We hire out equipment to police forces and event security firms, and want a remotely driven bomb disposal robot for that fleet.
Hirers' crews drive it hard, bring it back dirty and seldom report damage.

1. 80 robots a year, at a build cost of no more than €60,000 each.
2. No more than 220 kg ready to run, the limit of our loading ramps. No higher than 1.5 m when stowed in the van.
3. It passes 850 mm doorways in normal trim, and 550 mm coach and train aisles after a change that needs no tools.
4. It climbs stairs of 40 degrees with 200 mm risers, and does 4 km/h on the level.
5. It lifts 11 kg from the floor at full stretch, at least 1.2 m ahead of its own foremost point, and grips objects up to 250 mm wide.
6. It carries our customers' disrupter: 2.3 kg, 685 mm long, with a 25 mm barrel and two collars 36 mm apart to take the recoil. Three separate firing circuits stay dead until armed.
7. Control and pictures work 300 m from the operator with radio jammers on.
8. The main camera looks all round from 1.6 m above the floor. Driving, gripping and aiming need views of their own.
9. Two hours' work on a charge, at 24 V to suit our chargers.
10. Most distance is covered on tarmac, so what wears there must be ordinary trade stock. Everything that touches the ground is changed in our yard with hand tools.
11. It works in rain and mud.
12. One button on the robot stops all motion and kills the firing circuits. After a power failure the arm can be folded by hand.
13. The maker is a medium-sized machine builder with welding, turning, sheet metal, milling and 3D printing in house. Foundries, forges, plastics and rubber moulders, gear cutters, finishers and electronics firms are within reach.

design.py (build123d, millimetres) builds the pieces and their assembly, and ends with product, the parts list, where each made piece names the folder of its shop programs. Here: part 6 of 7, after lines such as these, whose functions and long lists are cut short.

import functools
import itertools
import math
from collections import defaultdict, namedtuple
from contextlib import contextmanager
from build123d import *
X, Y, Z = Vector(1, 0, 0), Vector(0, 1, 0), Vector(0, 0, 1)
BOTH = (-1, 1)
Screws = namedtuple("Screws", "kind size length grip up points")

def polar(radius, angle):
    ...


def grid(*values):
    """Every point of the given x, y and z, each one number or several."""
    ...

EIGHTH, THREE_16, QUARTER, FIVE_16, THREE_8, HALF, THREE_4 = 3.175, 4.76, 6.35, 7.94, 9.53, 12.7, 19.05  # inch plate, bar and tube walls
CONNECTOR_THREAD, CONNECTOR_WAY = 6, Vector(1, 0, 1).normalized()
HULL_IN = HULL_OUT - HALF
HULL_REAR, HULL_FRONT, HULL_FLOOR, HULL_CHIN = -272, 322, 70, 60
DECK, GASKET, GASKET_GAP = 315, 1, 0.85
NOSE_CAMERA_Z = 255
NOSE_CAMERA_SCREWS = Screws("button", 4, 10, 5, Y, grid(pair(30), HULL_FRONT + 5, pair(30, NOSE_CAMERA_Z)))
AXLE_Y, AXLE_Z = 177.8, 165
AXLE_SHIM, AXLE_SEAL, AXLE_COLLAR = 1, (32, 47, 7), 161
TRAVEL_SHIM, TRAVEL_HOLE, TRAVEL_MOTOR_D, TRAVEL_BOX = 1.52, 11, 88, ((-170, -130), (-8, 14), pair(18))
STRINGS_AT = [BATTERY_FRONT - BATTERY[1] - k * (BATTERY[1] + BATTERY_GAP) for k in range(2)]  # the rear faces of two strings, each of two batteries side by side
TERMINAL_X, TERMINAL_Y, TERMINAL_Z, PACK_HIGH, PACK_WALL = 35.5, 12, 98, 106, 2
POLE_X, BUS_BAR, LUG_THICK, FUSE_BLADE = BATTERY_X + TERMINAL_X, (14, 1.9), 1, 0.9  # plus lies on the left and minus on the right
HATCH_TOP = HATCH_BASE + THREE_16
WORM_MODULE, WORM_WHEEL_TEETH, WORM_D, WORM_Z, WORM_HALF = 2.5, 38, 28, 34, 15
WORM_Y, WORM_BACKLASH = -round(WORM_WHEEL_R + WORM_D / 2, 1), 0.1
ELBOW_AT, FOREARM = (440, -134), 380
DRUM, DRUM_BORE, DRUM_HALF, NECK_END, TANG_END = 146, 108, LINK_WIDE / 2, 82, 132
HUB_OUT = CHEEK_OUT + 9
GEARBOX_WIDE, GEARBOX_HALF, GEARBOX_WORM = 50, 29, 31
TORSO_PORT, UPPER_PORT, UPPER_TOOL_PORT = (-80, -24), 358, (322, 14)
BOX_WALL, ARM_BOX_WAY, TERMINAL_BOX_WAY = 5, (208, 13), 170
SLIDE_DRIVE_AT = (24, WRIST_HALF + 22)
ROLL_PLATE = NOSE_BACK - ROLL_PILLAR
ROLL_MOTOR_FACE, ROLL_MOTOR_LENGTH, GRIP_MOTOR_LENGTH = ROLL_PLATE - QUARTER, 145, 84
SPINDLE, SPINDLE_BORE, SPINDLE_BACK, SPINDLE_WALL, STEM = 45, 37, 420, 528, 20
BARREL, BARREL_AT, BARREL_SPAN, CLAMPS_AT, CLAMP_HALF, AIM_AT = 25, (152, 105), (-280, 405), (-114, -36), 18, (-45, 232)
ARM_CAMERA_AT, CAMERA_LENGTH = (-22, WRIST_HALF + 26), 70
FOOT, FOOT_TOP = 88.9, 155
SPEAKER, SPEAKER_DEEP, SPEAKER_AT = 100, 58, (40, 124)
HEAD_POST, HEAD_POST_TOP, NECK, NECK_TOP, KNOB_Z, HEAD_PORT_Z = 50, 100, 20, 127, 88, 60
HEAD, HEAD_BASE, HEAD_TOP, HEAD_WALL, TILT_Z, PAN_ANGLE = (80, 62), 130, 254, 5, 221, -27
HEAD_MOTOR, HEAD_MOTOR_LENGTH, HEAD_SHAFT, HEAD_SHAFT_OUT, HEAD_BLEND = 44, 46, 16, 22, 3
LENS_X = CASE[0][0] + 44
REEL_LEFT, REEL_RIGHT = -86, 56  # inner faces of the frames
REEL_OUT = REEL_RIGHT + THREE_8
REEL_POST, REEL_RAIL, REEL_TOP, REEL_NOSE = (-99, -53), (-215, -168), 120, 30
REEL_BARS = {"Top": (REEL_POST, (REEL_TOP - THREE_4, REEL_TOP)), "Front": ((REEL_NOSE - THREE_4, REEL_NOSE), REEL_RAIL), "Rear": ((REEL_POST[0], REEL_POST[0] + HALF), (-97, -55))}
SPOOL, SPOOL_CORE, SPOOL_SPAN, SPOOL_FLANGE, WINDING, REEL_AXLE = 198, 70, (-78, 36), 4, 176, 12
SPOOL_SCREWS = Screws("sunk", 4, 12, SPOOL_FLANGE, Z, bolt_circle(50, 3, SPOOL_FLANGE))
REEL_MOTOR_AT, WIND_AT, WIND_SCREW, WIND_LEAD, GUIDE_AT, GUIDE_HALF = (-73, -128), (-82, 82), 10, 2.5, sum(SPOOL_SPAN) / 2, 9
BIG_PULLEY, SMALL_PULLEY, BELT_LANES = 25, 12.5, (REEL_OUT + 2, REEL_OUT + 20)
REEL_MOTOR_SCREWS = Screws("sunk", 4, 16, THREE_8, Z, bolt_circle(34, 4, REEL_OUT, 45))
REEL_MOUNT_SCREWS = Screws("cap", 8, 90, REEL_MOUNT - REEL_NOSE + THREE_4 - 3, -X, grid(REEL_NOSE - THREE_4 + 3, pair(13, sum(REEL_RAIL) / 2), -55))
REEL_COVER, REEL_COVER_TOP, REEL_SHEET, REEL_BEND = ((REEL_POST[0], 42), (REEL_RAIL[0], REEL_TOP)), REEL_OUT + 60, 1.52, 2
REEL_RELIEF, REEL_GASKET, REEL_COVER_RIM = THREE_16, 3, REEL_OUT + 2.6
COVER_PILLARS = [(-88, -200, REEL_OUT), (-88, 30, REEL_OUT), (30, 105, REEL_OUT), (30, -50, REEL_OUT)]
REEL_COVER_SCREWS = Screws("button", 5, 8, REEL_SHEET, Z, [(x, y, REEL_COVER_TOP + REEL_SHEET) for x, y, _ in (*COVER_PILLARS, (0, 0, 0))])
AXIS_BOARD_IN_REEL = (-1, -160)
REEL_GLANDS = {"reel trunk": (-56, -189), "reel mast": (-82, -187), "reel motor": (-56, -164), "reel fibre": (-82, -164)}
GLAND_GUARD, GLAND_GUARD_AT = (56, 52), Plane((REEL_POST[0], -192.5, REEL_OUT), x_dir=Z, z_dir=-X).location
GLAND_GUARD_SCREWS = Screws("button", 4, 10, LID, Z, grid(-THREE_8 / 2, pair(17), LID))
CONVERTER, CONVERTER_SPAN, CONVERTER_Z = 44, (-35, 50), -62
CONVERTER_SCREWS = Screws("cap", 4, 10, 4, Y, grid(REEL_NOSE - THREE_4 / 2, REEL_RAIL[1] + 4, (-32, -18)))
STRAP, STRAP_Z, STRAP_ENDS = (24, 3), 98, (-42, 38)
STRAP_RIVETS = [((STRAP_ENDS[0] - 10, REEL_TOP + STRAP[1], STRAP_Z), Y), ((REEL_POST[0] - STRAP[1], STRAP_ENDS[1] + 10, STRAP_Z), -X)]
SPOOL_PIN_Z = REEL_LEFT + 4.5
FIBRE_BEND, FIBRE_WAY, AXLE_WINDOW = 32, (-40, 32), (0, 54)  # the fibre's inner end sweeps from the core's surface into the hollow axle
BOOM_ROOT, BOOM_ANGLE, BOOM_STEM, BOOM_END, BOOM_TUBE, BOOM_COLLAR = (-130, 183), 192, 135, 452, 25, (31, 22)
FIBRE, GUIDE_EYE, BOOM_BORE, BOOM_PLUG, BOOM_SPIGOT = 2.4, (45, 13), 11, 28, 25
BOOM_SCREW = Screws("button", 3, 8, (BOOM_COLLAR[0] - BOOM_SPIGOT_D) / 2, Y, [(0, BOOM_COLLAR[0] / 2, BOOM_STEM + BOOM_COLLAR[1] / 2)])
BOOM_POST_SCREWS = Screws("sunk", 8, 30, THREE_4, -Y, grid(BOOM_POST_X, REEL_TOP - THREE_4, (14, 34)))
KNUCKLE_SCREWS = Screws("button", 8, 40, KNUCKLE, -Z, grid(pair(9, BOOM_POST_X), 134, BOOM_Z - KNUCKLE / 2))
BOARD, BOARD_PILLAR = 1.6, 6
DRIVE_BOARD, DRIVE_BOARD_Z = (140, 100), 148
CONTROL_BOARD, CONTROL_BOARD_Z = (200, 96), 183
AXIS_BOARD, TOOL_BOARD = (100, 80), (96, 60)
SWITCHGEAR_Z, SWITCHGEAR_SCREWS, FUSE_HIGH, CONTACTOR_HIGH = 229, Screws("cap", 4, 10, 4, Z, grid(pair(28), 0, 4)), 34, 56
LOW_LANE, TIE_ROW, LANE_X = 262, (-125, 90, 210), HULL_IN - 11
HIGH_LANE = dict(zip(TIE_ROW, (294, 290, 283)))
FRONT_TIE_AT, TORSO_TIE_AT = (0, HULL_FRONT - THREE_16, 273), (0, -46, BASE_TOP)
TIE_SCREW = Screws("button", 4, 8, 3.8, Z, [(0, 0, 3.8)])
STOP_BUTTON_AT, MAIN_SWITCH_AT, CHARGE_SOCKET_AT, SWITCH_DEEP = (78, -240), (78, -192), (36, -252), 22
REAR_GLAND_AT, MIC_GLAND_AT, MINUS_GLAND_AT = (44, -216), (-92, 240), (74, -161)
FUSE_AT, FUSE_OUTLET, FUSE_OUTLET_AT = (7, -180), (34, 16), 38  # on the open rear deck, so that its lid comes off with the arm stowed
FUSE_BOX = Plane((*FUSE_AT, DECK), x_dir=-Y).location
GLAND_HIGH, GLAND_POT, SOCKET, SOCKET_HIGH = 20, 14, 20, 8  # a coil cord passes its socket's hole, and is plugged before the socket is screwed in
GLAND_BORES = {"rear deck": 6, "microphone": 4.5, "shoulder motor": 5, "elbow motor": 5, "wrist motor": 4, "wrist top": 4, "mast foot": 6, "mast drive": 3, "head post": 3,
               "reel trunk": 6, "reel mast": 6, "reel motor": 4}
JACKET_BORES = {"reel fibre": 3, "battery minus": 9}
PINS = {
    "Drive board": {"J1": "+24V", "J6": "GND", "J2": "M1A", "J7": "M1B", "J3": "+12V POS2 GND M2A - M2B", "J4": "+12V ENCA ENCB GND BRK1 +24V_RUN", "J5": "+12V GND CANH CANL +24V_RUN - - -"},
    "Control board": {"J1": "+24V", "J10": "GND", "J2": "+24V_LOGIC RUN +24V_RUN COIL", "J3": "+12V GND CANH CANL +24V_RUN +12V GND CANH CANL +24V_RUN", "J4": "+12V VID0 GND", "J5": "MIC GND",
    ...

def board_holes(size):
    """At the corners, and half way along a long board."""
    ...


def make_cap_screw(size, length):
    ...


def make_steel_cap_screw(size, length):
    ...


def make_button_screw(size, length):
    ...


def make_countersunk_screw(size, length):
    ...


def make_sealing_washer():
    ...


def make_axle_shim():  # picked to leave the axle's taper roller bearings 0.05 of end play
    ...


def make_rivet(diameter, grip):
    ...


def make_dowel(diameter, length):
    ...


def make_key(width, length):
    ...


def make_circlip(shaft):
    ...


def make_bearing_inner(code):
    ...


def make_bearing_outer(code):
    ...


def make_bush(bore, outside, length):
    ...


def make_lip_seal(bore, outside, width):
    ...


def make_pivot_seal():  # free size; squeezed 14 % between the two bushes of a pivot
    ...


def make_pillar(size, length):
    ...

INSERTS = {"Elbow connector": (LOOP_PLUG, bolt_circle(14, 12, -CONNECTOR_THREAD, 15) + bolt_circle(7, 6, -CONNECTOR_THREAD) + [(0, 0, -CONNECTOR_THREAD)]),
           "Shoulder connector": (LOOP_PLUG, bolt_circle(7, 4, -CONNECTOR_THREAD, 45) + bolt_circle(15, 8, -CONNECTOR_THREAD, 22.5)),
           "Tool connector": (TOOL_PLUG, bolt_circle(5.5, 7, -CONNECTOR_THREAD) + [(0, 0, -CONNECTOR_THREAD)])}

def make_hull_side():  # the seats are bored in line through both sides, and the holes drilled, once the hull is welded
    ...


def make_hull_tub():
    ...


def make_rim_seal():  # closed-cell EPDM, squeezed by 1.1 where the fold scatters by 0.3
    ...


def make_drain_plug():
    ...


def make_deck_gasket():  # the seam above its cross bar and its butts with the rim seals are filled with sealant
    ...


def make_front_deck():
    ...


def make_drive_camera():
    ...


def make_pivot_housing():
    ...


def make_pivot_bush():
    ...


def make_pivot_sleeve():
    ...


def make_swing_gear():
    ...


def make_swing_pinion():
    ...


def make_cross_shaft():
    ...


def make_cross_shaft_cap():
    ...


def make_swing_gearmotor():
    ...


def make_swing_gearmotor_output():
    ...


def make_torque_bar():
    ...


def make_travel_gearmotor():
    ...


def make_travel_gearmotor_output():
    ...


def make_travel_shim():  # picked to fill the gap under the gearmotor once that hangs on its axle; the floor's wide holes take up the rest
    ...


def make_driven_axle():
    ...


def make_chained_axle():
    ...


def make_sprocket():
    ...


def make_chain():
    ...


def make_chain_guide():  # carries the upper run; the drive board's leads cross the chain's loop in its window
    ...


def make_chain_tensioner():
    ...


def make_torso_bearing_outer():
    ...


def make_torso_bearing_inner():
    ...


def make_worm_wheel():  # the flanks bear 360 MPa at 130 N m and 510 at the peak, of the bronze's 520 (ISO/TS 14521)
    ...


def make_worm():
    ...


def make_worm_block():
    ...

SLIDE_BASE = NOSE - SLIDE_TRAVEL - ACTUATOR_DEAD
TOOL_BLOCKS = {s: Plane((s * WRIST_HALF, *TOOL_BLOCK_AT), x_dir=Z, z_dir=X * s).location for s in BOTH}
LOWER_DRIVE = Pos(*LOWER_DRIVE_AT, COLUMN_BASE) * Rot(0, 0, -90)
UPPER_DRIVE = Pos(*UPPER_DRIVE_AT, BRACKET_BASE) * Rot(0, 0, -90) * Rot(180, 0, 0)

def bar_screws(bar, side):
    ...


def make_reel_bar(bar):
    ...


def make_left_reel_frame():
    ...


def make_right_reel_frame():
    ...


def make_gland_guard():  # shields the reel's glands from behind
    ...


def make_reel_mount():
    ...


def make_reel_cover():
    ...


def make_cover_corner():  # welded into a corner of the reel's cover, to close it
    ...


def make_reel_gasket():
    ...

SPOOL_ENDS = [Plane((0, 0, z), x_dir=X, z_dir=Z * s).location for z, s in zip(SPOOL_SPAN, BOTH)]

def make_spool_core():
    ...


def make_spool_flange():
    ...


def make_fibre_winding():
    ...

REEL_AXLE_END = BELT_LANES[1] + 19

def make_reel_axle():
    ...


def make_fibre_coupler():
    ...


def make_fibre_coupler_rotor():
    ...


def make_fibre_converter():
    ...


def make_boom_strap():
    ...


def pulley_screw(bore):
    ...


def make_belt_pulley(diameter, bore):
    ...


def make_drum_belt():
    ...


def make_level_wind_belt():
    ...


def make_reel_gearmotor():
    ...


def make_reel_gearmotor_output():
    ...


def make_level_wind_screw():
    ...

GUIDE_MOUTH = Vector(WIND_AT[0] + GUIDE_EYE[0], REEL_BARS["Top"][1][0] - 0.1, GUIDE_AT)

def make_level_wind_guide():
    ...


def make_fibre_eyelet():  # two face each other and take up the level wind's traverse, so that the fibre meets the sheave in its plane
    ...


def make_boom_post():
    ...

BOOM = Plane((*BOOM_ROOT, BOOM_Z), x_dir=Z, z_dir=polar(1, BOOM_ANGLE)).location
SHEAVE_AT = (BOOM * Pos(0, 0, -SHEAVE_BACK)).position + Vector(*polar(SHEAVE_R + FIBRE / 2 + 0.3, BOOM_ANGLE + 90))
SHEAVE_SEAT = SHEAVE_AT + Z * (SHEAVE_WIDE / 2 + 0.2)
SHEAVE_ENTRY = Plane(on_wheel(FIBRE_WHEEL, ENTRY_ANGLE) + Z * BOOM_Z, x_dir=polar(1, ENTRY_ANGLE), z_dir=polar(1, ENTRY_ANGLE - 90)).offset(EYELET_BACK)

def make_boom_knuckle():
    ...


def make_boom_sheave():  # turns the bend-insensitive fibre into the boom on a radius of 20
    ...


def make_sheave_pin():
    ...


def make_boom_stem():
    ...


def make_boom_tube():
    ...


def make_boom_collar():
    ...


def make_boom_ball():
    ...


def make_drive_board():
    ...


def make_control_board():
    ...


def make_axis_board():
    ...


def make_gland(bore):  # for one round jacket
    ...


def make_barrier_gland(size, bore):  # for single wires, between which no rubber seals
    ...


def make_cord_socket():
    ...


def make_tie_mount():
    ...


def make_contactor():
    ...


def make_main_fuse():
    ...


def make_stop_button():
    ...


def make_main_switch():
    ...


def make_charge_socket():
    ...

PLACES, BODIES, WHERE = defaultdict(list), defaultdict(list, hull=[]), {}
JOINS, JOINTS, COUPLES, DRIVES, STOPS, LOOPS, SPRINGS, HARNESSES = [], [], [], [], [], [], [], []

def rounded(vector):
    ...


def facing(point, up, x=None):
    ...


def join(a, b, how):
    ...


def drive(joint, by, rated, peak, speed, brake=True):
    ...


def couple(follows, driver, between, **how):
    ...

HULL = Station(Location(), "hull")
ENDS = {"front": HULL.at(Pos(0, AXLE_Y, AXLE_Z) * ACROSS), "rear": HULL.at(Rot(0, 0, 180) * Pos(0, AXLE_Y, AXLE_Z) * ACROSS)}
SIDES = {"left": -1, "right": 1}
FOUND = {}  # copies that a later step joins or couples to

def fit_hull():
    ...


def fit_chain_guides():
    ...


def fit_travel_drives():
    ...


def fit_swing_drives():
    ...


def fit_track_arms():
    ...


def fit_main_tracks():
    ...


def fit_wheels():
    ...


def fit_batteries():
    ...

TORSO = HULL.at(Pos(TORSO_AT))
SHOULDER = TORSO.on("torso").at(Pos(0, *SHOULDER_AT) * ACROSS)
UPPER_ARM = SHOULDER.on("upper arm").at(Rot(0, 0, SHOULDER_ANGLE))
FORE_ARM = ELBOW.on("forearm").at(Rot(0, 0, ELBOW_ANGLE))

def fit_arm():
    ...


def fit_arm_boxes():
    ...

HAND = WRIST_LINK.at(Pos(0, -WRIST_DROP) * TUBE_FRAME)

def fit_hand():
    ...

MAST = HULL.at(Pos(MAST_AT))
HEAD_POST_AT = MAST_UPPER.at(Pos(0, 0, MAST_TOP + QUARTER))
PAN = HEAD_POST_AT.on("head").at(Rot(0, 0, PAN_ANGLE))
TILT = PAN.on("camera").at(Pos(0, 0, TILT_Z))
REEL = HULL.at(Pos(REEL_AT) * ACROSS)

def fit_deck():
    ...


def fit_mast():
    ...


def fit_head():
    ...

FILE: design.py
def fit_reel():
    drum = REEL.joint("reel", "reel drum")
    motor_axis, wind_axis = REEL.at(Pos(*REEL_MOTOR_AT)), REEL.at(Pos(*WIND_AT))
    shaft, screw = motor_axis.joint("reel motor", "reel shaft"), wind_axis.joint("level wind screw", "wind screw")
    ends = (SPOOL_SPAN[0] + GUIDE_HALF - GUIDE_AT, SPOOL_SPAN[1] - GUIDE_HALF - GUIDE_AT)
    wind_axis.joint("level wind", "fibre guide", ends, "slide")

    def frame(name, part, z, way):
        with REEL.group(name, way):
            plate = REEL.put(part, None)
            for station, bore in ((REEL, REEL_AXLE), (wind_axis, WIND_SCREW)):
                join(station.put(make_bush(bore, bore + 4, 9), Z * 20, Pos(0, 0, z)), plate, "press")

    def pulley(station, radius, bore, lane):
        seat = station.at(Pos(0, 0, BELT_LANES[lane]))
        copy = seat.put(make_belt_pulley(round(2 * radius), bore), Z * 50)
        seat.screw(pulley_screw(bore))
        return copy

    with REEL.group("reel frame", -X * 40):
        frame("left reel frame", make_left_reel_frame(), REEL_LEFT - 9, None)
        for bar in REEL_BARS:
            REEL.put(make_reel_bar(bar), Z * 20)
            REEL.screw(bar_screws(bar, -1))
        REEL.put(make_boom_post(), Y * 20)
        REEL.screw(BOOM_POST_SCREWS)
        REEL.put(make_fibre_converter(), Y * 60)
        REEL.screw(CONVERTER_SCREWS)
    REEL.put(make_reel_mount(), -Z * 100)
    REEL.screw(REEL_MOUNT_SCREWS)
    with drum.group("spool", Z * 160):
        drum.put(make_spool_core(), None)
        axle = drum.put(make_reel_axle(), Z * 160)
        join(drum.put(make_dowel(4, 20), Y * 40, facing((0, -10, SPOOL_PIN_Z), Y)), axle, "press")
        for place in SPOOL_ENDS:
            drum.at(place).put(make_spool_flange(), Z * 80)
            drum.at(place).screw(SPOOL_SCREWS)
    lead, guide = screw.unit(make_level_wind_screw(), make_level_wind_guide(), "fibre guide", Z * 160)
    frame("right reel frame", make_right_reel_frame(), REEL_RIGHT, Z * 60)
    REEL.screw(*(bar_screws(bar, 1) for bar in REEL_BARS))
    join(REEL.put(make_reel_gasket(), Z * 70, Pos(0, 0, REEL_OUT)), "Right reel frame-1", "glue")
    for name, point in REEL_GLANDS.items():
        fit_gland(name, REEL, (*point, REEL_RIGHT), -Z, Vector(0, -6, -40))
    motor = motor_axis.unit(make_reel_gearmotor(), make_reel_gearmotor_output(), shaft.body, [-Z * 29.8, -X * 80])
    motor_axis.screw(REEL_MOTOR_SCREWS)
    wheels = pulley(shaft, SMALL_PULLEY, 8, 0), pulley(drum, BIG_PULLEY, REEL_AXLE, 0)
    couple("reel motor", "reel", wheels, belt=REEL.put(make_drum_belt(), "wound", Pos(0, 0, BELT_LANES[0])))
    wheels = pulley(screw, SMALL_PULLEY, WIND_SCREW, 1), pulley(drum, SMALL_PULLEY, REEL_AXLE, 1)
    couple("level wind screw", "reel", wheels, belt=REEL.put(make_level_wind_belt(), "wound", Pos(0, 0, BELT_LANES[1])))
    # the screw reverses its guide at each end
    couple("level wind", "level wind screw", (guide, lead), ratio=WIND_LEAD / 360, unit=True)
    STOPS.extend({"joint": "level wind", "at": end, "between": [guide, lead]} for end in ends)
    drive("reel", motor, 1.5, 2.25, 1465, False)
    REEL.step([REEL.place(make_fibre_coupler()), drum.place(make_fibre_coupler_rotor(), Pos(0, 0, REEL_AXLE_END))], Z * 20)
    drum.put(make_fibre_winding(), "wound")
    fit_board("reel board", REEL.at(Pos(*AXIS_BOARD_IN_REEL, REEL_OUT) * Rot(0, 0, 90)), make_axis_board(), AXIS_BOARD, Z * 60)
    REEL.pillars(5, round(REEL_COVER_TOP - REEL_OUT), COVER_PILLARS, Z)
    with REEL.group("reel cover", Z * 70):
        cover = REEL.put(make_reel_cover(), None)
        for x, y in grid(*((a + REEL_RELIEF / 2, b - REEL_RELIEF / 2) for a, b in REEL_COVER)):
            join(REEL.put(make_cover_corner(), Z * 70, Pos(x, y)), cover, "weld")  # TIG, sealed
        REEL.put(make_boom_strap(), Y * 90)
        for point, up in STRAP_RIVETS:
            REEL.put(make_rivet(4, round(STRAP[1] + REEL_SHEET, 2)), up * 15, facing(point, up))
    REEL.screw(REEL_COVER_SCREWS)
    REEL.at(GLAND_GUARD_AT).put(make_gland_guard(), Z * 30)
    REEL.at(GLAND_GUARD_AT).screw(GLAND_GUARD_SCREWS)
    with REEL.group("boom knuckle", -Z * 30):
        knuckle = REEL.put(make_boom_knuckle(), None)
        join(REEL.at(SHEAVE_ENTRY.location).put(make_fibre_eyelet(), Z * 30), knuckle, "glue")
    REEL.screw(KNUCKLE_SCREWS)
    REEL.at(Pos(SHEAVE_AT)).joint("boom sheave", "sheave").put(make_boom_sheave(), -Z * 30)
    REEL.put(make_sheave_pin(), -Z * 40, facing(SHEAVE_SEAT, -Z))
    join(REEL.on("fibre guide").put(make_fibre_eyelet(), [Y * 7, X * 40], facing(GUIDE_MOUTH, Y)), guide, "glue")
    boom = REEL.at(BOOM)
    stem = boom.put(make_boom_stem(), Z * 40)
    join(stem, knuckle, "glue")
    tube = boom.put(make_boom_tube(), Z * 40)
    join(tube, stem, "glue")
    join(boom.put(make_boom_collar(), Z * 330), tube, "press")
    boom.screw(BOOM_SCREW)
    join(boom.put(make_boom_ball(), Z * 30, Pos(0, 0, BOOM_END)), tube, "glue")


def fit_gland(name, station, point, up, then=None, size=16):
    part = make_gland(JACKET_BORES[name]) if name in JACKET_BORES else make_barrier_gland(size, GLAND_BORES[name])
    FOUND[name, "gland"] = station.put(part, [up * 10, then] if then else up * 10, facing(point, up))


def fit_socket(name, station, point, up):
    FOUND[name] = station.put(make_cord_socket(), up * 12, facing(point, up))


def fit_tie_mount(name, station, way):
    FOUND[name] = station.put(make_tie_mount(), way)
    station.screw(TIE_SCREW)


def fit_board(name, station, part, size, way):
    station.pillars(3, BOARD_PILLAR, board_holes(size), Z)
    FOUND[name] = station.put(part, way, Pos(0, 0, BOARD_PILLAR))
    FOUND[name, "fixed"] = station.screw(Screws("button", 3, 6, BOARD, Z, [(x, y, BOARD_PILLAR + BOARD) for x, y, _ in board_holes(size)]))[-1]


def fit_hull_electrics():
    for side, s in SIDES.items():
        fit_board(f"{side} drive board", HULL.at(facing((s * HULL_IN, 0, DRIVE_BOARD_Z), -X * s, -Y * s)), make_drive_board(), DRIVE_BOARD, [Z * 10, Y * 240])
    wall = HULL.at(facing((HULL_IN, 0, SWITCHGEAR_Z), -X, -Y))
    wall.put(make_contactor(), Y * 100)
    wall.screw(SWITCHGEAR_SCREWS)
    for s, y, z in grid(BOTH, TIE_ROW[1:], LOW_LANE) + [(1, y, z) for y, z in HIGH_LANE.items()]:
        fit_tie_mount((s, y, z), HULL.at(facing((s * HULL_IN, y, z), -X * s, Y)), [Z * 10, Y * -70 * s])
    fit_board("control board", HULL.at(facing((0, HULL_FRONT - THREE_16, CONTROL_BOARD_Z), -Y, X)), make_control_board(), CONTROL_BOARD, [Z * 10, Y * 190])
    fit_tie_mount("front tie", HULL.at(facing(FRONT_TIE_AT, -Y, Z)), X * 60)
    HULL.put(make_drive_camera(), Y * 40, facing((0, HULL_FRONT, NOSE_CAMERA_Z), Y, X))
    HULL.screw(NOSE_CAMERA_SCREWS)


def fit_deck_switches():
    for part, point in ((make_stop_button(), STOP_BUTTON_AT), (make_main_switch(), MAIN_SWITCH_AT), (make_charge_socket(), CHARGE_SOCKET_AT)):
        HULL.put(part, Z * 40, Pos(*point, DECK))
    fit_gland("rear deck", HULL, (*REAR_GLAND_AT, DECK), Z)
    fit_gland("battery minus", HULL, (*MINUS_GLAND_AT, DECK), Z)
    HULL.at(FUSE_BOX).put(make_main_fuse(), Z * 40)
    HULL.at(FUSE_BOX).screw(SWITCHGEAR_SCREWS)

# Supply rails:
#   battery: two strings of two 12 V 14 Ah, 24 V 28 Ah, each with a 100 A fuse as its series link; 125 A main fuse in the box on the rear deck, on 25 mm2. The charge socket has a 10 A branch ahead of the contactor.
#   +24V (motors): 150 A contactor; 60 A on 10 mm2 to each drive board, 40 A on AWG10 to the control board; from there 20 A on two AWG16 to the arm and 7.5 A to the reel.
#   +24V_LOGIC: 5 A fuse, main switch, control board.
#   +24V_RUN: 3 A fuse and stop button. It feeds the contactor's coil, the travel bridges' gate drivers, all six spring brakes and the tool board, so the button drops them all.
#   +12V and +12V_ARM: 2 A each, from the control board, for cameras, lamps, sensors and the fibre converter. 3.3 V, 0.5 A: on each board.
# Drivers and inputs:
#   drive boards: travel motor M1 with brake and encoder (Travel), track arm motor M2 with position sensor (Swing).
#   control board: torso M1 and microphone (Torso), shoulder M2 with brake and encoder (Arm trunk), stop button and coil (Hull loom), drive camera.
#   arm's axis board: elbow M1 (Upper arm), wrist pitch M2 (Forearm), each with brake and encoder; slide M3, two cameras and a lamp (Wrist); roll M4 with its brake, grip M5 (Hand).
#   tool board: tool circuits T1 and T2 (Forearm posts) and T3 (Wrist posts, Tool lead), isolated, and shorted until armed and switched. They run as screened twisted pairs, in loops
#     and connectors of their own; the screens are closed on the connectors' shells. Two switched and fused strips (Accessory supply).
#   reel's axis board: reel M1 and fibre converter (Reel); mast M2 and M3, pan M4, tilt M5, speaker, lamp, zoom camera and its control line (Mast, Mast top, Head).
Lead = namedtuple("Lead", "net wire amps")
COAX = {"kind": "75 ohm micro coax", "d": 1.4}
SCREENED_PAIRS = {1: {"kind": "2x0.22 screened twisted pair, PTFE robot cable", "d": 2.6}, 3: {"kind": "6x0.22 screened robot cable, three twisted pairs", "d": 4.6}}
LENGTHS = {
    "Battery plus": [170],
    "Battery minus": [114, 180],
    "Fused plus": [175],
    "Power right plus": [78],
    "Power right minus": [75],
    "Power left": [110, 86, 88],
    "Power front": [83, 125, 155, 170],
    **{f"{name} {side}": lengths for side in SIDES for name, lengths in (("Travel", [105, 96]), ("Travel sensors", [120]), ("Swing", [155]))},
    "Bus": [125, 125, 95, 55, 265],
    "Drive camera": [75],
    "Hull loom": [75, 70, 70, 125, 125, 100, 112, 155, 100, 160, 195, 315, 150, 180],
    "Torso": [75, 75, 85, 37, 39],
    "Arm trunk": [105, 105, 190, 110, 135, 118],
    "Shoulder loop": [270],
    "Elbow loop": [320],
    "Wrist loop": [325],
    "Arm box": [80],
    "Tool supply": [95],
    "Accessory supply": [75, 95],
    "Upper arm": [130, 120, 145, 70, 95, 115],
    "Forearm": [105, 150, 110],
    "Wrist": [105, 115, 150, 110, 240, 120],
    "Hand": [290, 200],
    "Tool line": [260],
    "Elbow tool loop": [420],
    "Forearm posts": [75, 55, 50, 37, 45, 40, 50, 26, 140],
    "Wrist tool loop": [345],
    "Wrist posts": [50, 40, 45, 34],
    "Tool lead": [70, 60, 185, 100],
    "Grip": [55],
    "Reel": [110, 140, 90, 110],
    "Fibre patch": [240, 115],
    "Fibre tail": [140],
    "Mast": [135, 320, 100, 115, 145, 80],
    "Mast top": [110, 90, 17, 190],
    "Head": [55, 180, 90],
}


def leads(nets, size, amps):
    """One wire for each net, coloured by its job."""
    def colour(net):
        return "red" if net[0] == "+" else "black" if net.startswith("GND") else {"A": "brown", "B": "blue", "H": "yellow", "L": "green"}.get(net[-1], "white")
    return [Lead(net, f"{size} {colour(net)}", amps) for net in nets.split()]


def heavy(nets, amps):
    return leads(nets, "10 mm2 silicone", amps)


def medium(nets, amps):
    return leads(nets, "AWG16 PTFE flex", amps)


def light(nets, amps):
    return leads(nets, "AWG20 PTFE flex", amps)


def signal(nets, amps=0.3):
    return leads(nets, "AWG24 PTFE flex", amps)


def video(nets):
    return [Lead(net, COAX, 0.02) for net in nets.split()]


def screened(*circuits):
    """One screened cable with a twisted pair for each of these tool circuits."""
    return [Lead(" ".join(f"T{number}{pole}" for number in circuits for pole in "AB"), SCREENED_PAIRS[len(circuits)], 0.3)]


def plug(board, ref):
    return {"board": FOUND[board], "ref": ref, "keyed": "by the length of its branch"}


def stud(board, ref, out):
    return {"board": FOUND[board], "ref": ref, "by": "ring M5", "out": rounded(WHERE[FOUND[board]].way(out))}


def end_on(copy, station, at, out, by="screw", **more):
    return {"on": copy, "by": by, "at": station.point(at), "out": rounded(station.way(out)), **more}


def gland(name, **more):
    station = WHERE[FOUND[name, "gland"]]
    return {"by": FOUND[name, "gland"], "at": station.point(0, 0, GLAND_HIGH - 3), "along": rounded(station.way(Z)), **more}


def tie(*name):
    copy = FOUND[name if name[1:] else name[0]]
    return {"tie": copy, "at": WHERE[copy].point(11, 0, HULL_IN - LANE_X), "along": rounded(WHERE[copy].way(X))}


def breakout(station, at, along):
    return {"at": station.point(at), "along": rounded(station.way(along))}


def behind(name, by="solder", **more):
    """The solder cups or the pigtail behind a loop's connector."""
    copy = FOUND[name]
    contacts = {str(k): WHERE[copy].point(q) for k, q in enumerate(INSERTS[copy.rsplit("-", 1)[0]][1], 1)}
    return end_on(copy, WHERE[copy], (0, 0, -CONNECTOR_THREAD), -Z, by, pins=contacts, **more)


def backshell(name):
    copy = FOUND[name]
    shell = INSERTS[copy.rsplit("-", 1)[0]][0]
    return end_on(copy, WHERE[copy], Z * shell.knee + CONNECTOR_WAY * shell.nose, CONNECTOR_WAY, "mould")


def socket(name):
    return end_on(FOUND[name], WHERE[FOUND[name]], (0, 0, SOCKET_HIGH), Z, "solder", pitch=1.3, after=FOUND[name])


def sleeved(*run, cover="sleeve"):
    return run, cover


def harness(name, station, after, ends, holds, runs, wires, cover=None):
    """runs: names of ends and holds, and points in the station's frame between them. wires: (end, end, leads)."""
    lengths, used = iter(LENGTHS.get(name, ())), defaultdict(list)

    def pin(end, net):
        piece = ends[end].get("board", ends[end].get("on", "")).rsplit("-", 1)[0]
        if piece in PINS:
            pins = [k for k, n in enumerate(PINS[piece][ends[end].get("ref", "insert")].split(), 1) if n == net]
            used[end].append(net)
            return str(pins[min(used[end].count(net), len(pins)) - 1])
        used[end] += [net] * (net not in used[end])
        return str(used[end].index(net) + 1)

    def laid(run):
        via, (run, over) = [], run if isinstance(run, tuple) else (run, cover)
        for k, item in enumerate(run, 1):
            via += [station.point(item)] if not isinstance(item, str) else [item, next(lengths, 0)] if k < len(run) else [item]
        return {"via": via, "cover": over} if over else via

    single, cables = [], []
    for a, b, (net, wire, amps) in ((a, b, lead) for a, b, group in wires for lead in group):
        if wire in SCREENED_PAIRS.values():
            cables.append({**wire, "from": a, "to": b, "cores": [[core, pin(a, core), pin(b, core), "brown" if core[-1] == "A" else "blue", amps] for core in net.split()]})
            continue
        first, second = pin(a, net.split(">")[0]), pin(b, net.split(">")[-1])
        if wire is COAX:
            cables.append({**COAX, "from": a, "to": b, "cores": [[net, first, second, "white", amps], ["VGND", pin(a, "VGND"), pin(b, "VGND"), "black", amps]]})
        else:
            single.append([net, f"{a}.{first}", f"{b}.{second}", wire, amps])
    HARNESSES.append({"name": name, **({"after": after} if after else {}), "ends": ends, "holds": holds, "runs": [laid(run) for run in runs], "wires": single, "cables": cables})


def fuse_outlet(x):
    return end_on("Main fuse-1", HULL.at(FUSE_BOX), (x, FUSE_OUTLET_AT, -QUARTER), -Z, after="@deck")


def wire_power():
    contactor, inside, lugs = HULL_IN - CONTACTOR_HIGH, FOUND["hull ready"], FOUND["lugs on"]

    def lug(number, x):
        """A tubular lug 25-5 with a shrink sleeve over its barrel."""
        return end_on(f"Bus bar-{number}", HULL, (x, STRINGS_AT[1] + TERMINAL_Y, HATCH_TOP + TERMINAL_Z + BUS_BAR[1]), -Y, "ring M5", row=[0, 0, 1], mm2=25, after=lugs)

    def cable(name, net, a, points, b, after=inside):
        holds = {"deck": gland(name.lower(), after="@deck")} if "deck" in points else {}
        harness(name, HULL, after, {"a": a, "b": b}, holds, [["a", *points, "b"]], [("a", "b", leads(net, "25 mm2 silicone", 120))])

    cable("Battery plus", "+BATTERY", lug(1, -POLE_X), [(-81, -161, 404), (-71, -161, 362), (-44, -161, 334)], end_on("Main fuse-1", HULL.at(FUSE_BOX), (-14, -7, 16), -Y), lugs)
    cable("Battery minus", "GND", lug(2, POLE_X), [(80, -161, 395), "deck", (74, -138, 285), (75, -97, 273)], end_on("Contactor-1", HULL, (76, -21, 255), -Y))
    cable("Fused plus", "+FUSED", fuse_outlet(-9), [(46, -135, 272), (52, -90, 262)], end_on("Contactor-1", HULL, (60, -21, 255), -Y))
    cable_pair = (("plus", "+24V", "J1"), ("minus", "GND", "J6"))
    for (pole, net, ref), start, bend in zip(cable_pair, ((62, -21, 236), (92, -21, 256)), ((80, -46, 240), (97, -50, 245))):
        harness(f"Power right {pole}", HULL, inside, {"out": end_on("Contactor-1", HULL, start, -Y), "board": stud("right drive board", ref, Y)}, {},
                [["out", bend, "board"]], [("out", "board", heavy(net, 54))])
    harness("Power left", HULL, inside, {"out": end_on("Contactor-1", HULL, (contactor, 6, 233), -X, row=[0, 1, 0]), **{pole: stud("left drive board", ref, Y) for pole, _, ref in cable_pair}},
            {"bar": {"tie": "Torque bar-1", "at": [-44, 39, 254], "along": [-1, 0, 0]}},
            [["out", (0, 28, 242), "bar"], ["bar", (-86, 40, 236), "plus"], ["bar", (-86, 52, 236), "minus"]], [("out", pole, heavy(net, 54)) for pole, net, _ in cable_pair])
    harness("Power front", HULL, inside, {"out": end_on("Contactor-1", HULL, (LANE_X - 3, 21, 250), Y), "plus": stud("control board", "J1", X), "minus": stud("control board", "J10", X)},
            {f"t{y}": tie(1, y, LOW_LANE) for y in TIE_ROW[1:]},
            [["out", (LANE_X, 48, 250), "t90", "t210"], ["t210", (LANE_X, 268, 232), (LANE_X, 286, 186), "plus"], ["t210", (LANE_X + 3, 262, 226), (LANE_X + 3, 282, 170), "minus"]],
            [("out", pole, leads(net, "AWG10 silicone", 36)) for pole, net, _ in cable_pair])


def wire_hull():
    inside, deck = FOUND["hull ready"], {"after": "@deck"}
    for number, (side, turn) in enumerate((("right", 0), ("left", 180)), 1):
        half, board, travel = HULL.at(Rot(0, 0, turn)), f"{side} drive board", f"Travel gearmotor-{number}"
        harness(f"Travel {side}", half, inside, {"a": stud(board, "J2", X), "b": stud(board, "J7", X), "motor": end_on(travel, half, (TRAVEL_BOX[2][1], 26, 172), X, row=rounded(half.way(Y)))}, {},
                [["a", (80, 24, 176), "motor"], ["b", (80, 31, 164), "motor"]], [("a", "motor", heavy("M1A", 45)), ("b", "motor", heavy("M1B", 45))])
        harness(f"Travel sensors {side}", half, inside, {"board": plug(board, "J4"), "motor": end_on(travel, half, (4, 16, AXLE_Z + TRAVEL_BOX[1][1]), Z, "lead")}, {},
                [["board", (40, -20, 172), (18, 0, 196), "motor"]], [("board", "motor", signal("+12V ENCA ENCB GND BRK1 +24V_RUN"))])
        harness(f"Swing {side}", half, inside, {"board": plug(board, "J3"), "motor": end_on(f"Swing gearmotor-{number}", half, (-16, 53, 226), -Y, "lead")}, {},
                [["board", (40, 4, 172), (24, 12, 204), (-12, 30, 220), "motor"]], [("board", "motor", medium("M2A M2B", 8.5) + signal("+12V POS2 GND"))])
    bus = signal("+12V GND CANH CANL +24V_RUN")
    harness("Bus", HULL, inside, {"control": plug("control board", "J3"), "left": plug("left drive board", "J5"), "right": plug("right drive board", "J5")},
            {**{f"t{y}": tie(-1, y, LOW_LANE) for y in TIE_ROW[1:]}, "fork": breakout(HULL, (-72, 64, 205), Z)},
            [["control", (-88, 276, 190), (-96, 255, 250), "t210", "t90", (-84, 68, 248), "fork"], ["fork", (-68, 56, 176), "left"],
             ["fork", (-66, 58, 178), (-36, 46, 176), (0, 0, 212), (36, -46, 176), "right"]],
            [("control", "left", bus), ("control", "right", bus)], "twisted")
    harness("Drive camera", HULL, inside, {"control": plug("control board", "J4"), "camera": end_on("Drive camera-1", HULL, (0, HULL_FRONT - 18, NOSE_CAMERA_Z - 11), -Z)}, {},
            [["control", (3, 282, 202), (2, 296, 226), "camera"]], [("control", "camera", signal("+12V VID0 GND"))], "twisted")
    under = DECK - SWITCH_DEEP
    harness("Hull loom", HULL, inside,
            {"control": plug("control board", "J2"), "trunk": plug("control board", "J9"), "reel": {**plug("reel board", "J1"), "fitted_in_place": True, "after": FOUND["reel board", "fixed"]},
             "coil": end_on("Contactor-1", HULL, (85, -21, 268), -Y), "fuse": fuse_outlet(10),
             "stop": end_on("Stop button-1", HULL, (*STOP_BUTTON_AT, under), -Z), "main": end_on("Main switch-1", HULL, (*MAIN_SWITCH_AT, under), -Z),
             "charge": end_on("Charge socket-1", HULL, (*CHARGE_SOCKET_AT, under), -Z)},
            {**{f"t{y}": tie(1, y, z) for y, z in HIGH_LANE.items()}, "front": breakout(HULL, (75, 268, 258), Z), "middle": breakout(HULL, (LANE_X, -20, HIGH_LANE[TIE_ROW[0]]), Y),
             "deck": gland("rear deck", **deck), "frame": gland("reel trunk", after=FOUND["reel trunk", "gland"])},
            [["control", (73, 272, 215), "front"], ["trunk", (58, 268, 222), "front"], ["front", (90, 255, 280), "t210", "t90", "middle", "t-125"],
             ["middle", (90, -52, 282), "coil"], ["t-125", (85, -172, 268), (52, -190, 278), "fuse"],
             ["t-125", (88, -172, 272), "main"], ["t-125", (95, -205, 268), (82, -236, 270), "stop"],
             ["t-125", (80, -165, 262), (50, -200, 262), (44, -216, 295), "deck"], sleeved("deck", (44, -222, 385), (25, -290, 432), (0, -350, 432), (-5, -395, 406), "frame"), ["frame", (80, -407, 398), (107, -380, 408), "reel"],
             ["t-125", (78, -180, 274), (44, -240, 270), "charge"]],
            [("fuse", "main", light("+KEY", 4.5)), ("main", "control", light("+24V_LOGIC", 4.5)), ("control", "stop", signal("RUN +24V_RUN", 2.5)), ("stop", "coil", signal("+24V_RUN")), ("control", "coil", signal("COIL")),
             ("fuse", "charge", medium("+CHARGE", 8)), ("coil", "charge", medium("GND", 8)),
             ("trunk", "reel", medium("+24V_REEL>+24V GND", 5) + light("+12V", 1) + signal("CANH CANL SPK MIC TALK") + video("VID3>VID1 VIDEO>VID2"))])
    harness("Torso", HULL, FOUND["torso ready"],
            {"drive": {**plug("control board", "J6"), "fitted_in_place": True}, "sound": {**plug("control board", "J5"), "fitted_in_place": True},
             "motor": end_on("Torso gearmotor-1", TORSO, (-92, WORM_Y + 23, WORM_Z), Y, "lead"), "microphone": end_on("Microphone-1", WHERE["Microphone-1"], (0, 0, -16), -Z)},
            {"deck": gland("microphone"), "fork": breakout(HULL, (-72, 258, 262), Z)},
            [["drive", (-55, 266, 225), "fork"], ["sound", (-68, 276, 228), "fork"], ["fork", (-91, 241, 290), "deck"], sleeved("deck", (-92, 234, 348), "motor"), sleeved("deck", (-92, 248, 349), "microphone")],
            [("drive", "motor", light("M1A M1B", 4) + signal("+12V POS1 GND")), ("sound", "microphone", signal("MIC GND"))])


ARM_TRUNK = medium("+24V +24V GND GND", 8.8) + light("+12V", 1.3) + signal("+24V_RUN", 1.3) + signal("CANH CANL") + video("VID1 VID2")
WRIST_MOTOR = light("M2A M2B", 4.5) + signal("+12V GND +24V_RUN BRK2 POS2")
HAND_LEADS = signal("M3A M3B M4A M4B M5A M5B", 2) + signal("+12V GND LAMP +24V_RUN BRK3") + video("VID1 VID2")
FOREARM_LEADS = WRIST_MOTOR + [lead for lead in HAND_LEADS if lead not in WRIST_MOTOR]
ROLL_LEADS, GRIP_LEADS = signal("M4A M4B", 2) + signal("+24V_RUN BRK3"), signal("M5A M5B", 2)


def joint_loop(name, station, points, wires, cover=None):
    harness(f"{name.capitalize()} loop", station, None, {end: backshell(f"{name} loop {end}") for end in ("in", "out")}, {}, [["in", *points, "out"]], [("in", "out", wires)], cover)


def wire_arm():
    left, right = -DRUM_HALF, HUB_OUT + GEARBOX_WIDE / 2 + 2
    early = {"fitted_in_place": True, "after": FOUND["torso ready"]}
    harness("Arm trunk", TORSO, FOUND["torso ready"],
            {"trunk": {**plug("control board", "J8"), **early}, "drive": {**plug("control board", "J7"), **early}, "loop": behind("shoulder loop in", after=FOUND["shoulder loop in"]),
             "motor": end_on("Shoulder gearmotor-1", SHOULDER, (-170, -1, right), -Y, pitch=2.5, after=FOUND["shoulder motor", "gland"])},
            {"low": tie("front tie"), "high": tie("torso tie"), "cheek": gland("shoulder motor", after=FOUND["shoulder motor", "gland"])},
            [["trunk", (20, 16, -86), (16, 42, -56), "low"], ["drive", (-20, 16, -86), (-16, 42, -56), "low"], ["low", (0, 30, -13), (0, 4, 20), (0, 0, 80), (0, -14, 98), "high"],
             ["high", (-24, -56, 92), (-44, -40, 108), (-45, -27, 126), "loop"], ["high", (24, -56, 92), (44, -40, 108), (47, -27, 126), "cheek"], sleeved("cheek", (108, -48, 133), (104, -100, 134), "motor")],
            [("trunk", "loop", [lead._replace(net=f"{lead.net}_ARM>{lead.net}") if lead.net in ("+24V", "+12V") else lead for lead in ARM_TRUNK]),
             ("drive", "motor", medium("M2A M2B", 8.5) + signal("+12V_ARM GND +24V_RUN BRK2 POS2"))])
    for name, station, points, wires, cover in (("shoulder", SHOULDER, [(-15, -28, -130), (25, 10, -160), (-25, 40, -145)], ARM_TRUNK, "grey sleeve"),
                                                ("elbow", UPPER_ARM, [(425, -8, -108), (455, -72, -125), (405, -135, -115)], FOREARM_LEADS, "conduit 10"),
                                                ("wrist", FORE_ARM, [(290, -8, -138), (370, -15, -140), (445, 2, -116)], HAND_LEADS, "conduit 10")):
        joint_loop(name, station, points, wires, cover)
    strips = {f"strip{k}": end_on(f"Accessory strip-{k}", WHERE[f"Accessory strip-{k}"], (0, 0, -6), -Z) for k in (1, 2)}
    harness("Arm box", UPPER_ARM, FOUND["arm board", "fixed"], {"loop": behind("shoulder loop out"), "board": {**plug("arm board", "J1"), "fitted_in_place": True}}, {},
            [["loop", (168, -26, left - 56), "board"]], [("loop", "board", ARM_TRUNK)])
    harness("Tool supply", UPPER_ARM, FOUND["arm board", "fixed"], {"board": plug("arm board", "J4"), "tool": plug("tool board", "J1")}, {},
            [["board", (142, -50, left - 42), (134, -66, left - 48), "tool"]], [("board", "tool", signal("+24V_RUN GND", 0.8) + signal("CANH CANL"))])
    harness("Accessory supply", UPPER_ARM, FOUND["tool board", "fixed"], {"board": plug("tool board", "J3"), **strips}, {},
            [["board", (205, -62, left - 60), "strip1"], ["board", (226, -20, left - 56), (200, 12, left - 62), "strip2"]], [("board", f"strip{k}", signal(f"+ACC{k} GND", 0.5)) for k in (1, 2)])
    harness("Upper arm", UPPER_ARM, FOUND["arm board", "fixed"],
            {"near": {**plug("arm board", "J2"), "fitted_in_place": True}, "far": {**plug("arm board", "J3"), "fitted_in_place": True}, "loop": behind("elbow loop in", "lead"),
             "motor": end_on("Elbow gearmotor-1", UPPER_ARM, (ELBOW_AT[0] + 1, 15, right), -X, pitch=2.5)},
            {"box": breakout(UPPER_ARM, (*ARM_BOX_WAY, left - 20), Z), "tube": breakout(UPPER_ARM, (UPPER_PORT - 50, 0, 0), X), "wall": gland("elbow motor")},
            [["near", (165, -58, left - 48), (208, -12, left - 46), "box"], ["far", (205, -55, left - 46), (214, -5, left - 44), "box"], ["box", (235, 8, -4), "tube"],
             ["tube", (UPPER_PORT - 8, 0, -12), "loop"], ["tube", (UPPER_PORT - 8, 0, 12), "wall"], sleeved("wall", (UPPER_PORT + 20, 6, right - 6), "motor")],
            [("near", "motor", medium("M1A M1B", 7) + signal("+12V GND +24V_RUN BRK1 POS1")), ("far", "loop", FOREARM_LEADS)])
    harness("Forearm", FORE_ARM, FOUND["terminal box"],
            {"in": behind("elbow loop out"), "out": behind("wrist loop in"), "motor": end_on("Wrist gearmotor-1", FORE_ARM, (FOREARM - 144, GEARBOX_WORM + 10, right), -X)},
            {"wall": gland("wrist motor")},
            [["in", (160, -12, left - 14), (196, -2, left - 11), "out"], ["in", (160, -2, left - 16), (TERMINAL_BOX_WAY, 0, -20), "wall"], sleeved("wall", (188, 20, right - 6), "motor")],
            [("in", "motor", WRIST_MOTOR), ("in", "out", HAND_LEADS)])
    saddle = FOUND["hand plug"]

    def hand_plug(way, mate):
        """One half of the plug pair that is strapped to the window's cover, and comes out with it."""
        return end_on(saddle, WHERE[saddle], (11, 0, 10), X * way, "Micro-Fit 2x3", row=rounded(HAND.way(Z)), mates=mate)

    harness("Wrist", HAND, "@wrist pitch drum",
            {"in": behind("wrist loop out"), "hand": hand_plug(1, "Hand.plug"),
             "slide": end_on("Actuator 150 motor-1", HAND, (SLIDE_DRIVE_AT[0], 125, SLIDE_BASE + 5), -Z, after="@slide drive"), "socket": {**socket("camera socket"), "after": "@slide drive"},
             "aim": end_on("Arm camera-2", WHERE["Arm camera-2"], (0, 0, -CAMERA_LENGTH), -Z, after="@tool mount"), "lamp": end_on("Lamp-1", WHERE["Lamp-1"], (8, 0, 31), -X, after="@tool mount")},
            {"wall": gland("wrist top")},
            [["in", (5, -4, 154), (8, -20, 155), (27, -29, 153), "hand"], ["in", (-10, 10, 148), "wall"],
             sleeved("wall", (0, 112, 190), "slide"), sleeved("wall", (-22, 92, 180), "socket"), sleeved("wall", (-40, 130, 130), (-115, 205, 118), "aim"), sleeved("aim", (-132, 252, 118), "lamp")],
            [("in", "hand", ROLL_LEADS + GRIP_LEADS), ("in", "slide", signal("M3A M3B", 2)), ("in", "socket", signal("+12V GND") + video("VID1")),
             ("in", "aim", signal("+12V GND LAMP") + video("VID2")), ("aim", "lamp", signal("+12V LAMP"))])
    back = ROLL_MOTOR_FACE - ROLL_MOTOR_LENGTH
    coil = [(*polar(24, 180 - 90 * k), 158 + 7 * k) for k in range(6)]
    harness("Hand", HAND, "@roll drive",  # wired on the bench; its tail is drawn down the housing by a cord as the hand goes in
            {"plug": hand_plug(-1, "Wrist.hand"), "roll": end_on("Roll gearmotor-1", HAND, (0, 0, back), -Z), "ring": end_on("Slip ring-1", HAND, (0, 26, ROLL_PLATE), -Z)}, {},
            [["plug", (-27, -26, 152), *coil, "roll"], ["roll", (0, 14, back - 16), (0, 27, back + 20), "ring"]], [("plug", "roll", ROLL_LEADS + GRIP_LEADS), ("roll", "ring", GRIP_LEADS)])
    harness("Grip", HAND, "@roll drive", {"ring": end_on("Slip ring rotor-1", HAND, (0, 14, ROLL_PLATE + 19), Z, "solder"), "motor": end_on("Grip gearmotor-1", HAND, (0, 14, SPINDLE_WALL - GRIP_MOTOR_LENGTH), -Z)}, {},
            [["ring", (0, 14, SPINDLE_BACK), "motor"]], [("ring", "motor", GRIP_LEADS)])


def post_row(number, posts, station, strip, along, points):
    """The ends, runs and wires of one tool circuit: a screened pair from a harness's end "in" to just short of its three posts."""
    (first, black, last), end = posts, f"strip{number}"
    links = ((end, first, "A"), (first, last, "A"), (end, black, "B"))
    ends = {post: end_on(post, WHERE[post], (0, 0, -7), -Z, "solder") for post in posts}
    return ({**ends, end: {"by": "strip", "body": station.body, **breakout(station, strip, along)}},
            [["in", *points, end], *([a, b] for a, b, _ in links)], [("in", end, screened(number)), *((a, b, signal(f"T{number}{pole}")) for a, b, pole in links)])


def wire_tools():
    left = -DRUM_HALF
    harness("Tool line", UPPER_ARM, FOUND["arm board", "fixed"], {"board": {**plug("tool board", "J2"), "fitted_in_place": True}, "loop": behind("elbow tool loop in", "lead")}, {},
            [["board", (208, 12, left - 5), (216, 17, -6), (270, 20, 22), (316, 16, 0), "loop"]], [("board", "loop", screened(1, 2, 3))])
    joint_loop("elbow tool", UPPER_ARM, [(420, 20, -112), (478, -70, -130), (412, -160, -120)], screened(1, 2, 3))
    rows = [post_row(k, posts, FORE_ARM, (x, y, left - 14), X, []) for k, posts, x, y in zip((1, 2), FOUND["forearm posts"], (185, 170), (-24, 26))]
    ends, runs, wires = zip(*rows)
    harness("Forearm posts", FORE_ARM, FOUND["terminal box"], {**ends[0], **ends[1], "in": behind("elbow tool loop out"), "out": behind("wrist tool loop in")}, {},
            [*runs[0], *runs[1], ["in", (190, 22, left - 10), (214, -4, left - 9), "out"]], [*wires[0], *wires[1], ("in", "out", screened(3))])
    joint_loop("wrist tool", FORE_ARM, [(290, -34, -138), (370, -41, -140), (452, -24, -114)], screened(3))
    ends, runs, wires = post_row(3, FOUND["wrist posts"], HAND, (14, 8, 139), Y, [])
    harness("Wrist posts", HAND, "@wrist pitch drum", {**ends, "in": behind("wrist tool loop out")}, {}, runs, wires)
    barrel = HAND.at(TOOL_BLOCKS[-1] * Pos(0, *BARREL_AT))
    harness("Tool lead", HAND, "@tool mount",
            {**{name: end_on(post, WHERE[post], (0, 0, 22), Z) for name, post in zip(("black", "red"), FOUND["wrist posts"][1:])}, "tool": end_on("Disrupter-1", barrel, (BARREL_SPAN[0] + 20, 21, 0), Y),
             "fork": {"by": "strip", "body": HAND.body, **breakout(HAND, (-10, 105, 115), X)}},
            {"neck": {"tie": "Disrupter-1", "at": barrel.point(BARREL_SPAN[0] + 95, 18, 0), "along": rounded(barrel.way(X))}},
            [["red", (14, 98, 134), "fork"], ["black", (2, 94, 134), "fork"], ["fork", (-80, 150, 108), (-140, 172, 104), "neck", (-152, 192, 35), "tool"]],
            [("red", "fork", signal("T3A")), ("black", "fork", signal("T3B")), ("fork", "tool", screened(3))])


def wire_mast():
    board, camera = FOUND["reel board", "fixed"], signal("+12V GND LAMP", 0.8) + signal("ZOOM") + video("VID1")
    head = signal("M4A M4B M5A M5B") + camera

    def threaded(ref):
        return {**plug("reel board", ref), "fitted_in_place": True}

    def converter(x):
        return end_on("Fibre converter-1", REEL, (x, REEL_RAIL[1] + CONVERTER / 2 + 1, CONVERTER_Z + CONVERTER / 2 - 2), Z, pitch=2.5)

    harness("Reel", REEL, board, {"drive": threaded("J2"), "link": threaded("J4"), "converter": converter(-2), "motor": end_on("Reel gearmotor-1", REEL, (REEL_MOTOR_AT[0] + 22, REEL_MOTOR_AT[1], -20), X)},
            {"frame": gland("reel motor")},
            [["drive", (-42, -178, 112), "frame"], ["link", (-20, -172, 112), "frame"], sleeved("frame", (-36, -146, -2), "motor"), sleeved("frame", (-20, -152, 0), "converter")],
            [("drive", "motor", light("M1A M1B", 3)), ("link", "converter", signal("+12V GND CANH CANL MIC TALK") + video("VID2"))])
    harness("Fibre patch", REEL, board, {"coupler": end_on("Fibre coupler-1", REEL, (0, -8.5, REEL_AXLE_END + 9), -Y, "lead"), "converter": converter(-16)}, {"frame": gland("reel fibre")},
            [["coupler", (-30, -80, 116), (-70, -142, 108), "frame", (-50, -155, -2), "converter"]], [])
    HARNESSES[-1]["cables"] = [{"kind": "bend-insensitive fibre", "d": FIBRE, "from": "coupler", "to": "converter"}]
    harness("Fibre tail", REEL, "Fibre coupler rotor-1",
            {"rotor": end_on("Fibre coupler rotor-1", REEL, (0, 0, REEL_AXLE_END - 6), -Z, "lead"),  # threaded through the axle, and fusion-spliced on the core to the cable that is then wound over it
             "winding": end_on("Spool core-1", REEL, (FIBRE / 2 + 0.3 - SPOOL_CORE / 2, 0, FIBRE_WAY[0] + 6), Z, "weld")}, {}, [["rotor", (0, 0, 44), (-16, 0, 6), "winding"]], [])
    HARNESSES[-1]["cables"] = [{"kind": "bend-insensitive fibre", "d": FIBRE, "from": "rotor", "to": "winding"}]
    harness("Mast", HULL, board,
            {"board": threaded("J3"), "socket": socket("foot socket"), "speaker": end_on("Speaker-1", MAST, (-FOOT / 2, 10, SPEAKER_AT[1]), X, "lead"),
             "lower": end_on("Actuator 305 motor-1", MAST.at(LOWER_DRIVE), (66, 0, 5), -Z)},
            {"frame": gland("reel mast"), "foot": gland("mast foot"), "drive": gland("mast drive")},
            [["board", (107, -405, 422), "frame"], sleeved("frame", (-10, -425, 388), (0, -335, 358), (18, -250, 385), (8, -216, 408), "foot"), ["foot", (-70, -212, 425), "socket"], ["foot", (-80, -205, 425), "speaker"],
             ["foot", (-90, -220, 432), "drive"], sleeved("drive", (-115, -298, 446), "lower")],
            [("board", "lower", signal("M2A M2B", 1.5)), ("board", "socket", signal("M3A M3B", 1.5) + head), ("board", "speaker", signal("SPK GND"))])
    harness("Mast top", HEAD_POST_AT, "@head",
            {"socket": socket("top socket"), "pan": end_on("Pan gearmotor output-1", HEAD_POST_AT, (0, 0, HEAD_BASE + HEAD_WALL - HEAD_SHAFT_OUT), -Z, "lead"),
             "upper": end_on("Actuator 305 motor-2", MAST.at(UPPER_DRIVE), (34, 0, 5), -Z)}, {"post": gland("head post"), "cuff": breakout(HEAD_POST_AT, (0, -58, HEAD_PORT_Z), Y)},
            [["socket", (0, 3, 60), "pan"], ["socket", (0, -3, 52), "post"], ["post", "cuff"], sleeved("cuff", (22, -80, 34), (50, -52, -26), "upper", cover="conduit 10")], [("socket", "pan", head), ("socket", "upper", signal("M3A M3B", 1.5))])
    tilt_back = HEAD[0] / 2 - HEAD_WALL - HEAD_MOTOR_LENGTH
    harness("Head", TILT, "@camera",
            {"ring": end_on("Pan gearmotor-1", PAN, (-17, 0, HEAD_BASE + HEAD_WALL + HEAD_MOTOR_LENGTH), Z), "tilt": end_on("Tilt gearmotor-1", TILT, (tilt_back, 13, 0), -X, "solder"),
             "camera": end_on("Zoom camera-1", TILT, (LENS_X + 8, 10, 0), -Y, "solder"), "lamp": end_on("Lamp-2", WHERE["Lamp-2"], (0, 0, 0), -Z)}, {},
            [["ring", (-26, 10, -12), "tilt"], ["ring", (-26, -2, -10), (0, 0, 0), (55, 0, 0), (82, -12, 0), "camera"], ["camera", (90, -20, 6), "lamp"]],
            [("ring", "tilt", signal("M5A M5B")), ("ring", "camera", camera), ("camera", "lamp", signal("+12V LAMP"))])


def fit_harnesses():
    for stage in (wire_power, wire_hull, wire_arm, wire_tools, wire_mast):
        stage()


def assemble():
    for stage in (fit_hull, fit_hull_electrics, fit_chain_guides, fit_travel_drives, fit_swing_drives, fit_deck, fit_batteries, fit_track_arms, fit_main_tracks, fit_wheels,
                  fit_arm, fit_arm_boxes, fit_hand, fit_mast, fit_head, fit_reel, fit_harnesses):
        stage()


if __name__ == "__main__":
    assemble()
    assembly = Compound(children=[
        *[place * make_hull_tub() for place in PLACES["Hull tub"]],  # Hull tub
        *[place * make_hull_side() for place in PLACES["Hull side"]],  # Hull side
        *[place * make_drain_plug() for place in PLACES["Drain plug"]],  # Drain plug
        *[place * make_rim_seal() for place in PLACES["Rim seal"]],  # Rim seal
        *[place * make_pivot_housing() for place in PLACES["Pivot housing"]],  # Pivot housing
        *[place * make_pivot_bush() for place in PLACES["Pivot bush"]],  # Pivot bush
        *[place * make_pivot_seal() for place in PLACES["Pivot seal"]],  # Pivot seal
        *[place * make_button_screw(6, 22) for place in PLACES["Button screw M6x22"]],  # Button screw M6x22
        *[place * make_pivot_sleeve() for place in PLACES["Pivot sleeve"]],  # Pivot sleeve
        *[place * make_bearing_outer("32005") for place in PLACES["Bearing 32005 outer"]],  # Bearing 32005 outer
        *[place * make_bearing_inner("32005") for place in PLACES["Bearing 32005 inner"]],  # Bearing 32005 inner
        *[place * make_lip_seal(*AXLE_SEAL) for place in PLACES["Lip seal 32x47x7"]],  # Lip seal 32x47x7
        *[place * make_axle_shim() for place in PLACES["Axle shim"]],  # Axle shim
        *[place * make_swing_gear() for place in PLACES["Swing gear"]],  # Swing gear
        *[place * make_circlip(62) for place in PLACES["Circlip 62"]],  # Circlip 62
        *[place * make_pillar(3, 6) for place in PLACES["Pillar M3x6"]],  # Pillar M3x6
        *[place * make_drive_board() for place in PLACES["Drive board"]],  # Drive board
        *[place * make_button_screw(3, 6) for place in PLACES["Button screw M3x6"]],  # Button screw M3x6
        *[place * make_main_fuse() for place in PLACES["Main fuse"]],  # Main fuse
        *[place * make_cap_screw(4, 10) for place in PLACES["Cap screw M4x10"]],  # Cap screw M4x10
        *[place * make_contactor() for place in PLACES["Contactor"]],  # Contactor
        *[place * make_tie_mount() for place in PLACES["Tie mount"]],  # Tie mount
        *[place * make_button_screw(4, 8) for place in PLACES["Button screw M4x8"]],  # Button screw M4x8
        *[place * make_control_board() for place in PLACES["Control board"]],  # Control board
        *[place * make_drive_camera() for place in PLACES["Drive camera"]],  # Drive camera
        *[place * make_button_screw(4, 10) for place in PLACES["Button screw M4x10"]],  # Button screw M4x10
        *[place * make_pillar(5, 52) for place in PLACES["Pillar M5x52"]],  # Pillar M5x52
        *[place * make_chain_guide() for place in PLACES["Chain guide"]],  # Chain guide
        *[place * make_chain_tensioner() for place in PLACES["Chain tensioner"]],  # Chain tensioner
        *[place * make_button_screw(4, 12) for place in PLACES["Button screw M4x12"]],  # Button screw M4x12
        *[place * make_countersunk_screw(5, 20) for place in PLACES["Countersunk screw M5x20"]],  # Countersunk screw M5x20
        *[place * make_travel_shim() for place in PLACES["Travel shim"]],  # Travel shim
        *[place * make_travel_gearmotor() for place in PLACES["Travel gearmotor"]],  # Travel gearmotor
        *[place * make_travel_gearmotor_output() for place in PLACES["Travel gearmotor output"]],  # Travel gearmotor output
        *[place * make_sprocket() for place in PLACES["Sprocket"]],  # Sprocket
        *[place * make_driven_axle() for place in PLACES["Driven axle"]],  # Driven axle
        *[place * make_key(12, 70) for place in PLACES["Key 12x70"]],  # Key 12x70
        *[place * make_circlip(19) for place in PLACES["Circlip 19"]],  # Circlip 19
        *[place * make_sealing_washer() for place in PLACES["Sealing washer M8"]],  # Sealing washer M8
        *[place * make_button_screw(8, 22) for place in PLACES["Button screw M8x22"]],  # Button screw M8x22
        *[place * make_chained_axle() for place in PLACES["Chained axle"]],  # Chained axle
        *[place * make_chain() for place in PLACES["Chain"]],  # Chain
        *[place * make_swing_gearmotor() for place in PLACES["Swing gearmotor"]],  # Swing gearmotor

        *[place * make_swing_gearmotor_output() for place in PLACES["Swing gearmotor output"]],  # Swing gearmotor output
        *[place * make_torque_bar() for place in PLACES["Torque bar"]],  # Torque bar
        *[place * make_cap_screw(6, 30) for place in PLACES["Cap screw M6x30"]],  # Cap screw M6x30
        *[place * make_button_screw(8, 25) for place in PLACES["Button screw M8x25"]],  # Button screw M8x25
        *[place * make_cross_shaft() for place in PLACES["Cross shaft"]],  # Cross shaft
        *[place * make_key(8, 63) for place in PLACES["Key 8x63"]],  # Key 8x63
        *[place * make_key(6, 40) for place in PLACES["Key 6x40"]],  # Key 6x40
        *[place * make_swing_pinion() for place in PLACES["Swing pinion"]],  # Swing pinion
        *[place * make_cross_shaft_cap() for place in PLACES["Cross shaft cap"]],  # Cross shaft cap
        *[place * make_bearing_outer("NJ203") for place in PLACES["Bearing NJ203 outer"]],  # Bearing NJ203 outer
        *[place * make_bearing_inner("NJ203") for place in PLACES["Bearing NJ203 inner"]],  # Bearing NJ203 inner
        *[place * make_button_screw(5, 12) for place in PLACES["Button screw M5x12"]],  # Button screw M5x12
        *[place * make_deck_gasket() for place in PLACES["Deck gasket"]],  # Deck gasket
        *[place * make_front_deck() for place in PLACES["Front deck"]],  # Front deck
        *[place * make_torso_bearing_outer() for place in PLACES["Torso bearing outer"]],  # Torso bearing outer
        *[place * make_torso_bearing_inner() for place in PLACES["Torso bearing inner"]],  # Torso bearing inner
        *[place * make_steel_cap_screw(5, 30) for place in PLACES["Cap screw M5x30"]],  # Cap screw M5x30
        *[place * make_worm_wheel() for place in PLACES["Worm wheel"]],  # Worm wheel
        *[place * make_worm_block() for place in PLACES["Worm block"]],  # Worm block
        *[place * make_worm() for place in PLACES["Worm"]],  # Worm
        *[place * make_bearing_outer("7003") for place in PLACES["Bearing 7003 outer"]],  # Bearing 7003 outer
        *[place * make_bearing_inner("7003") for place in PLACES["Bearing 7003 inner"]],  # Bearing 7003 inner
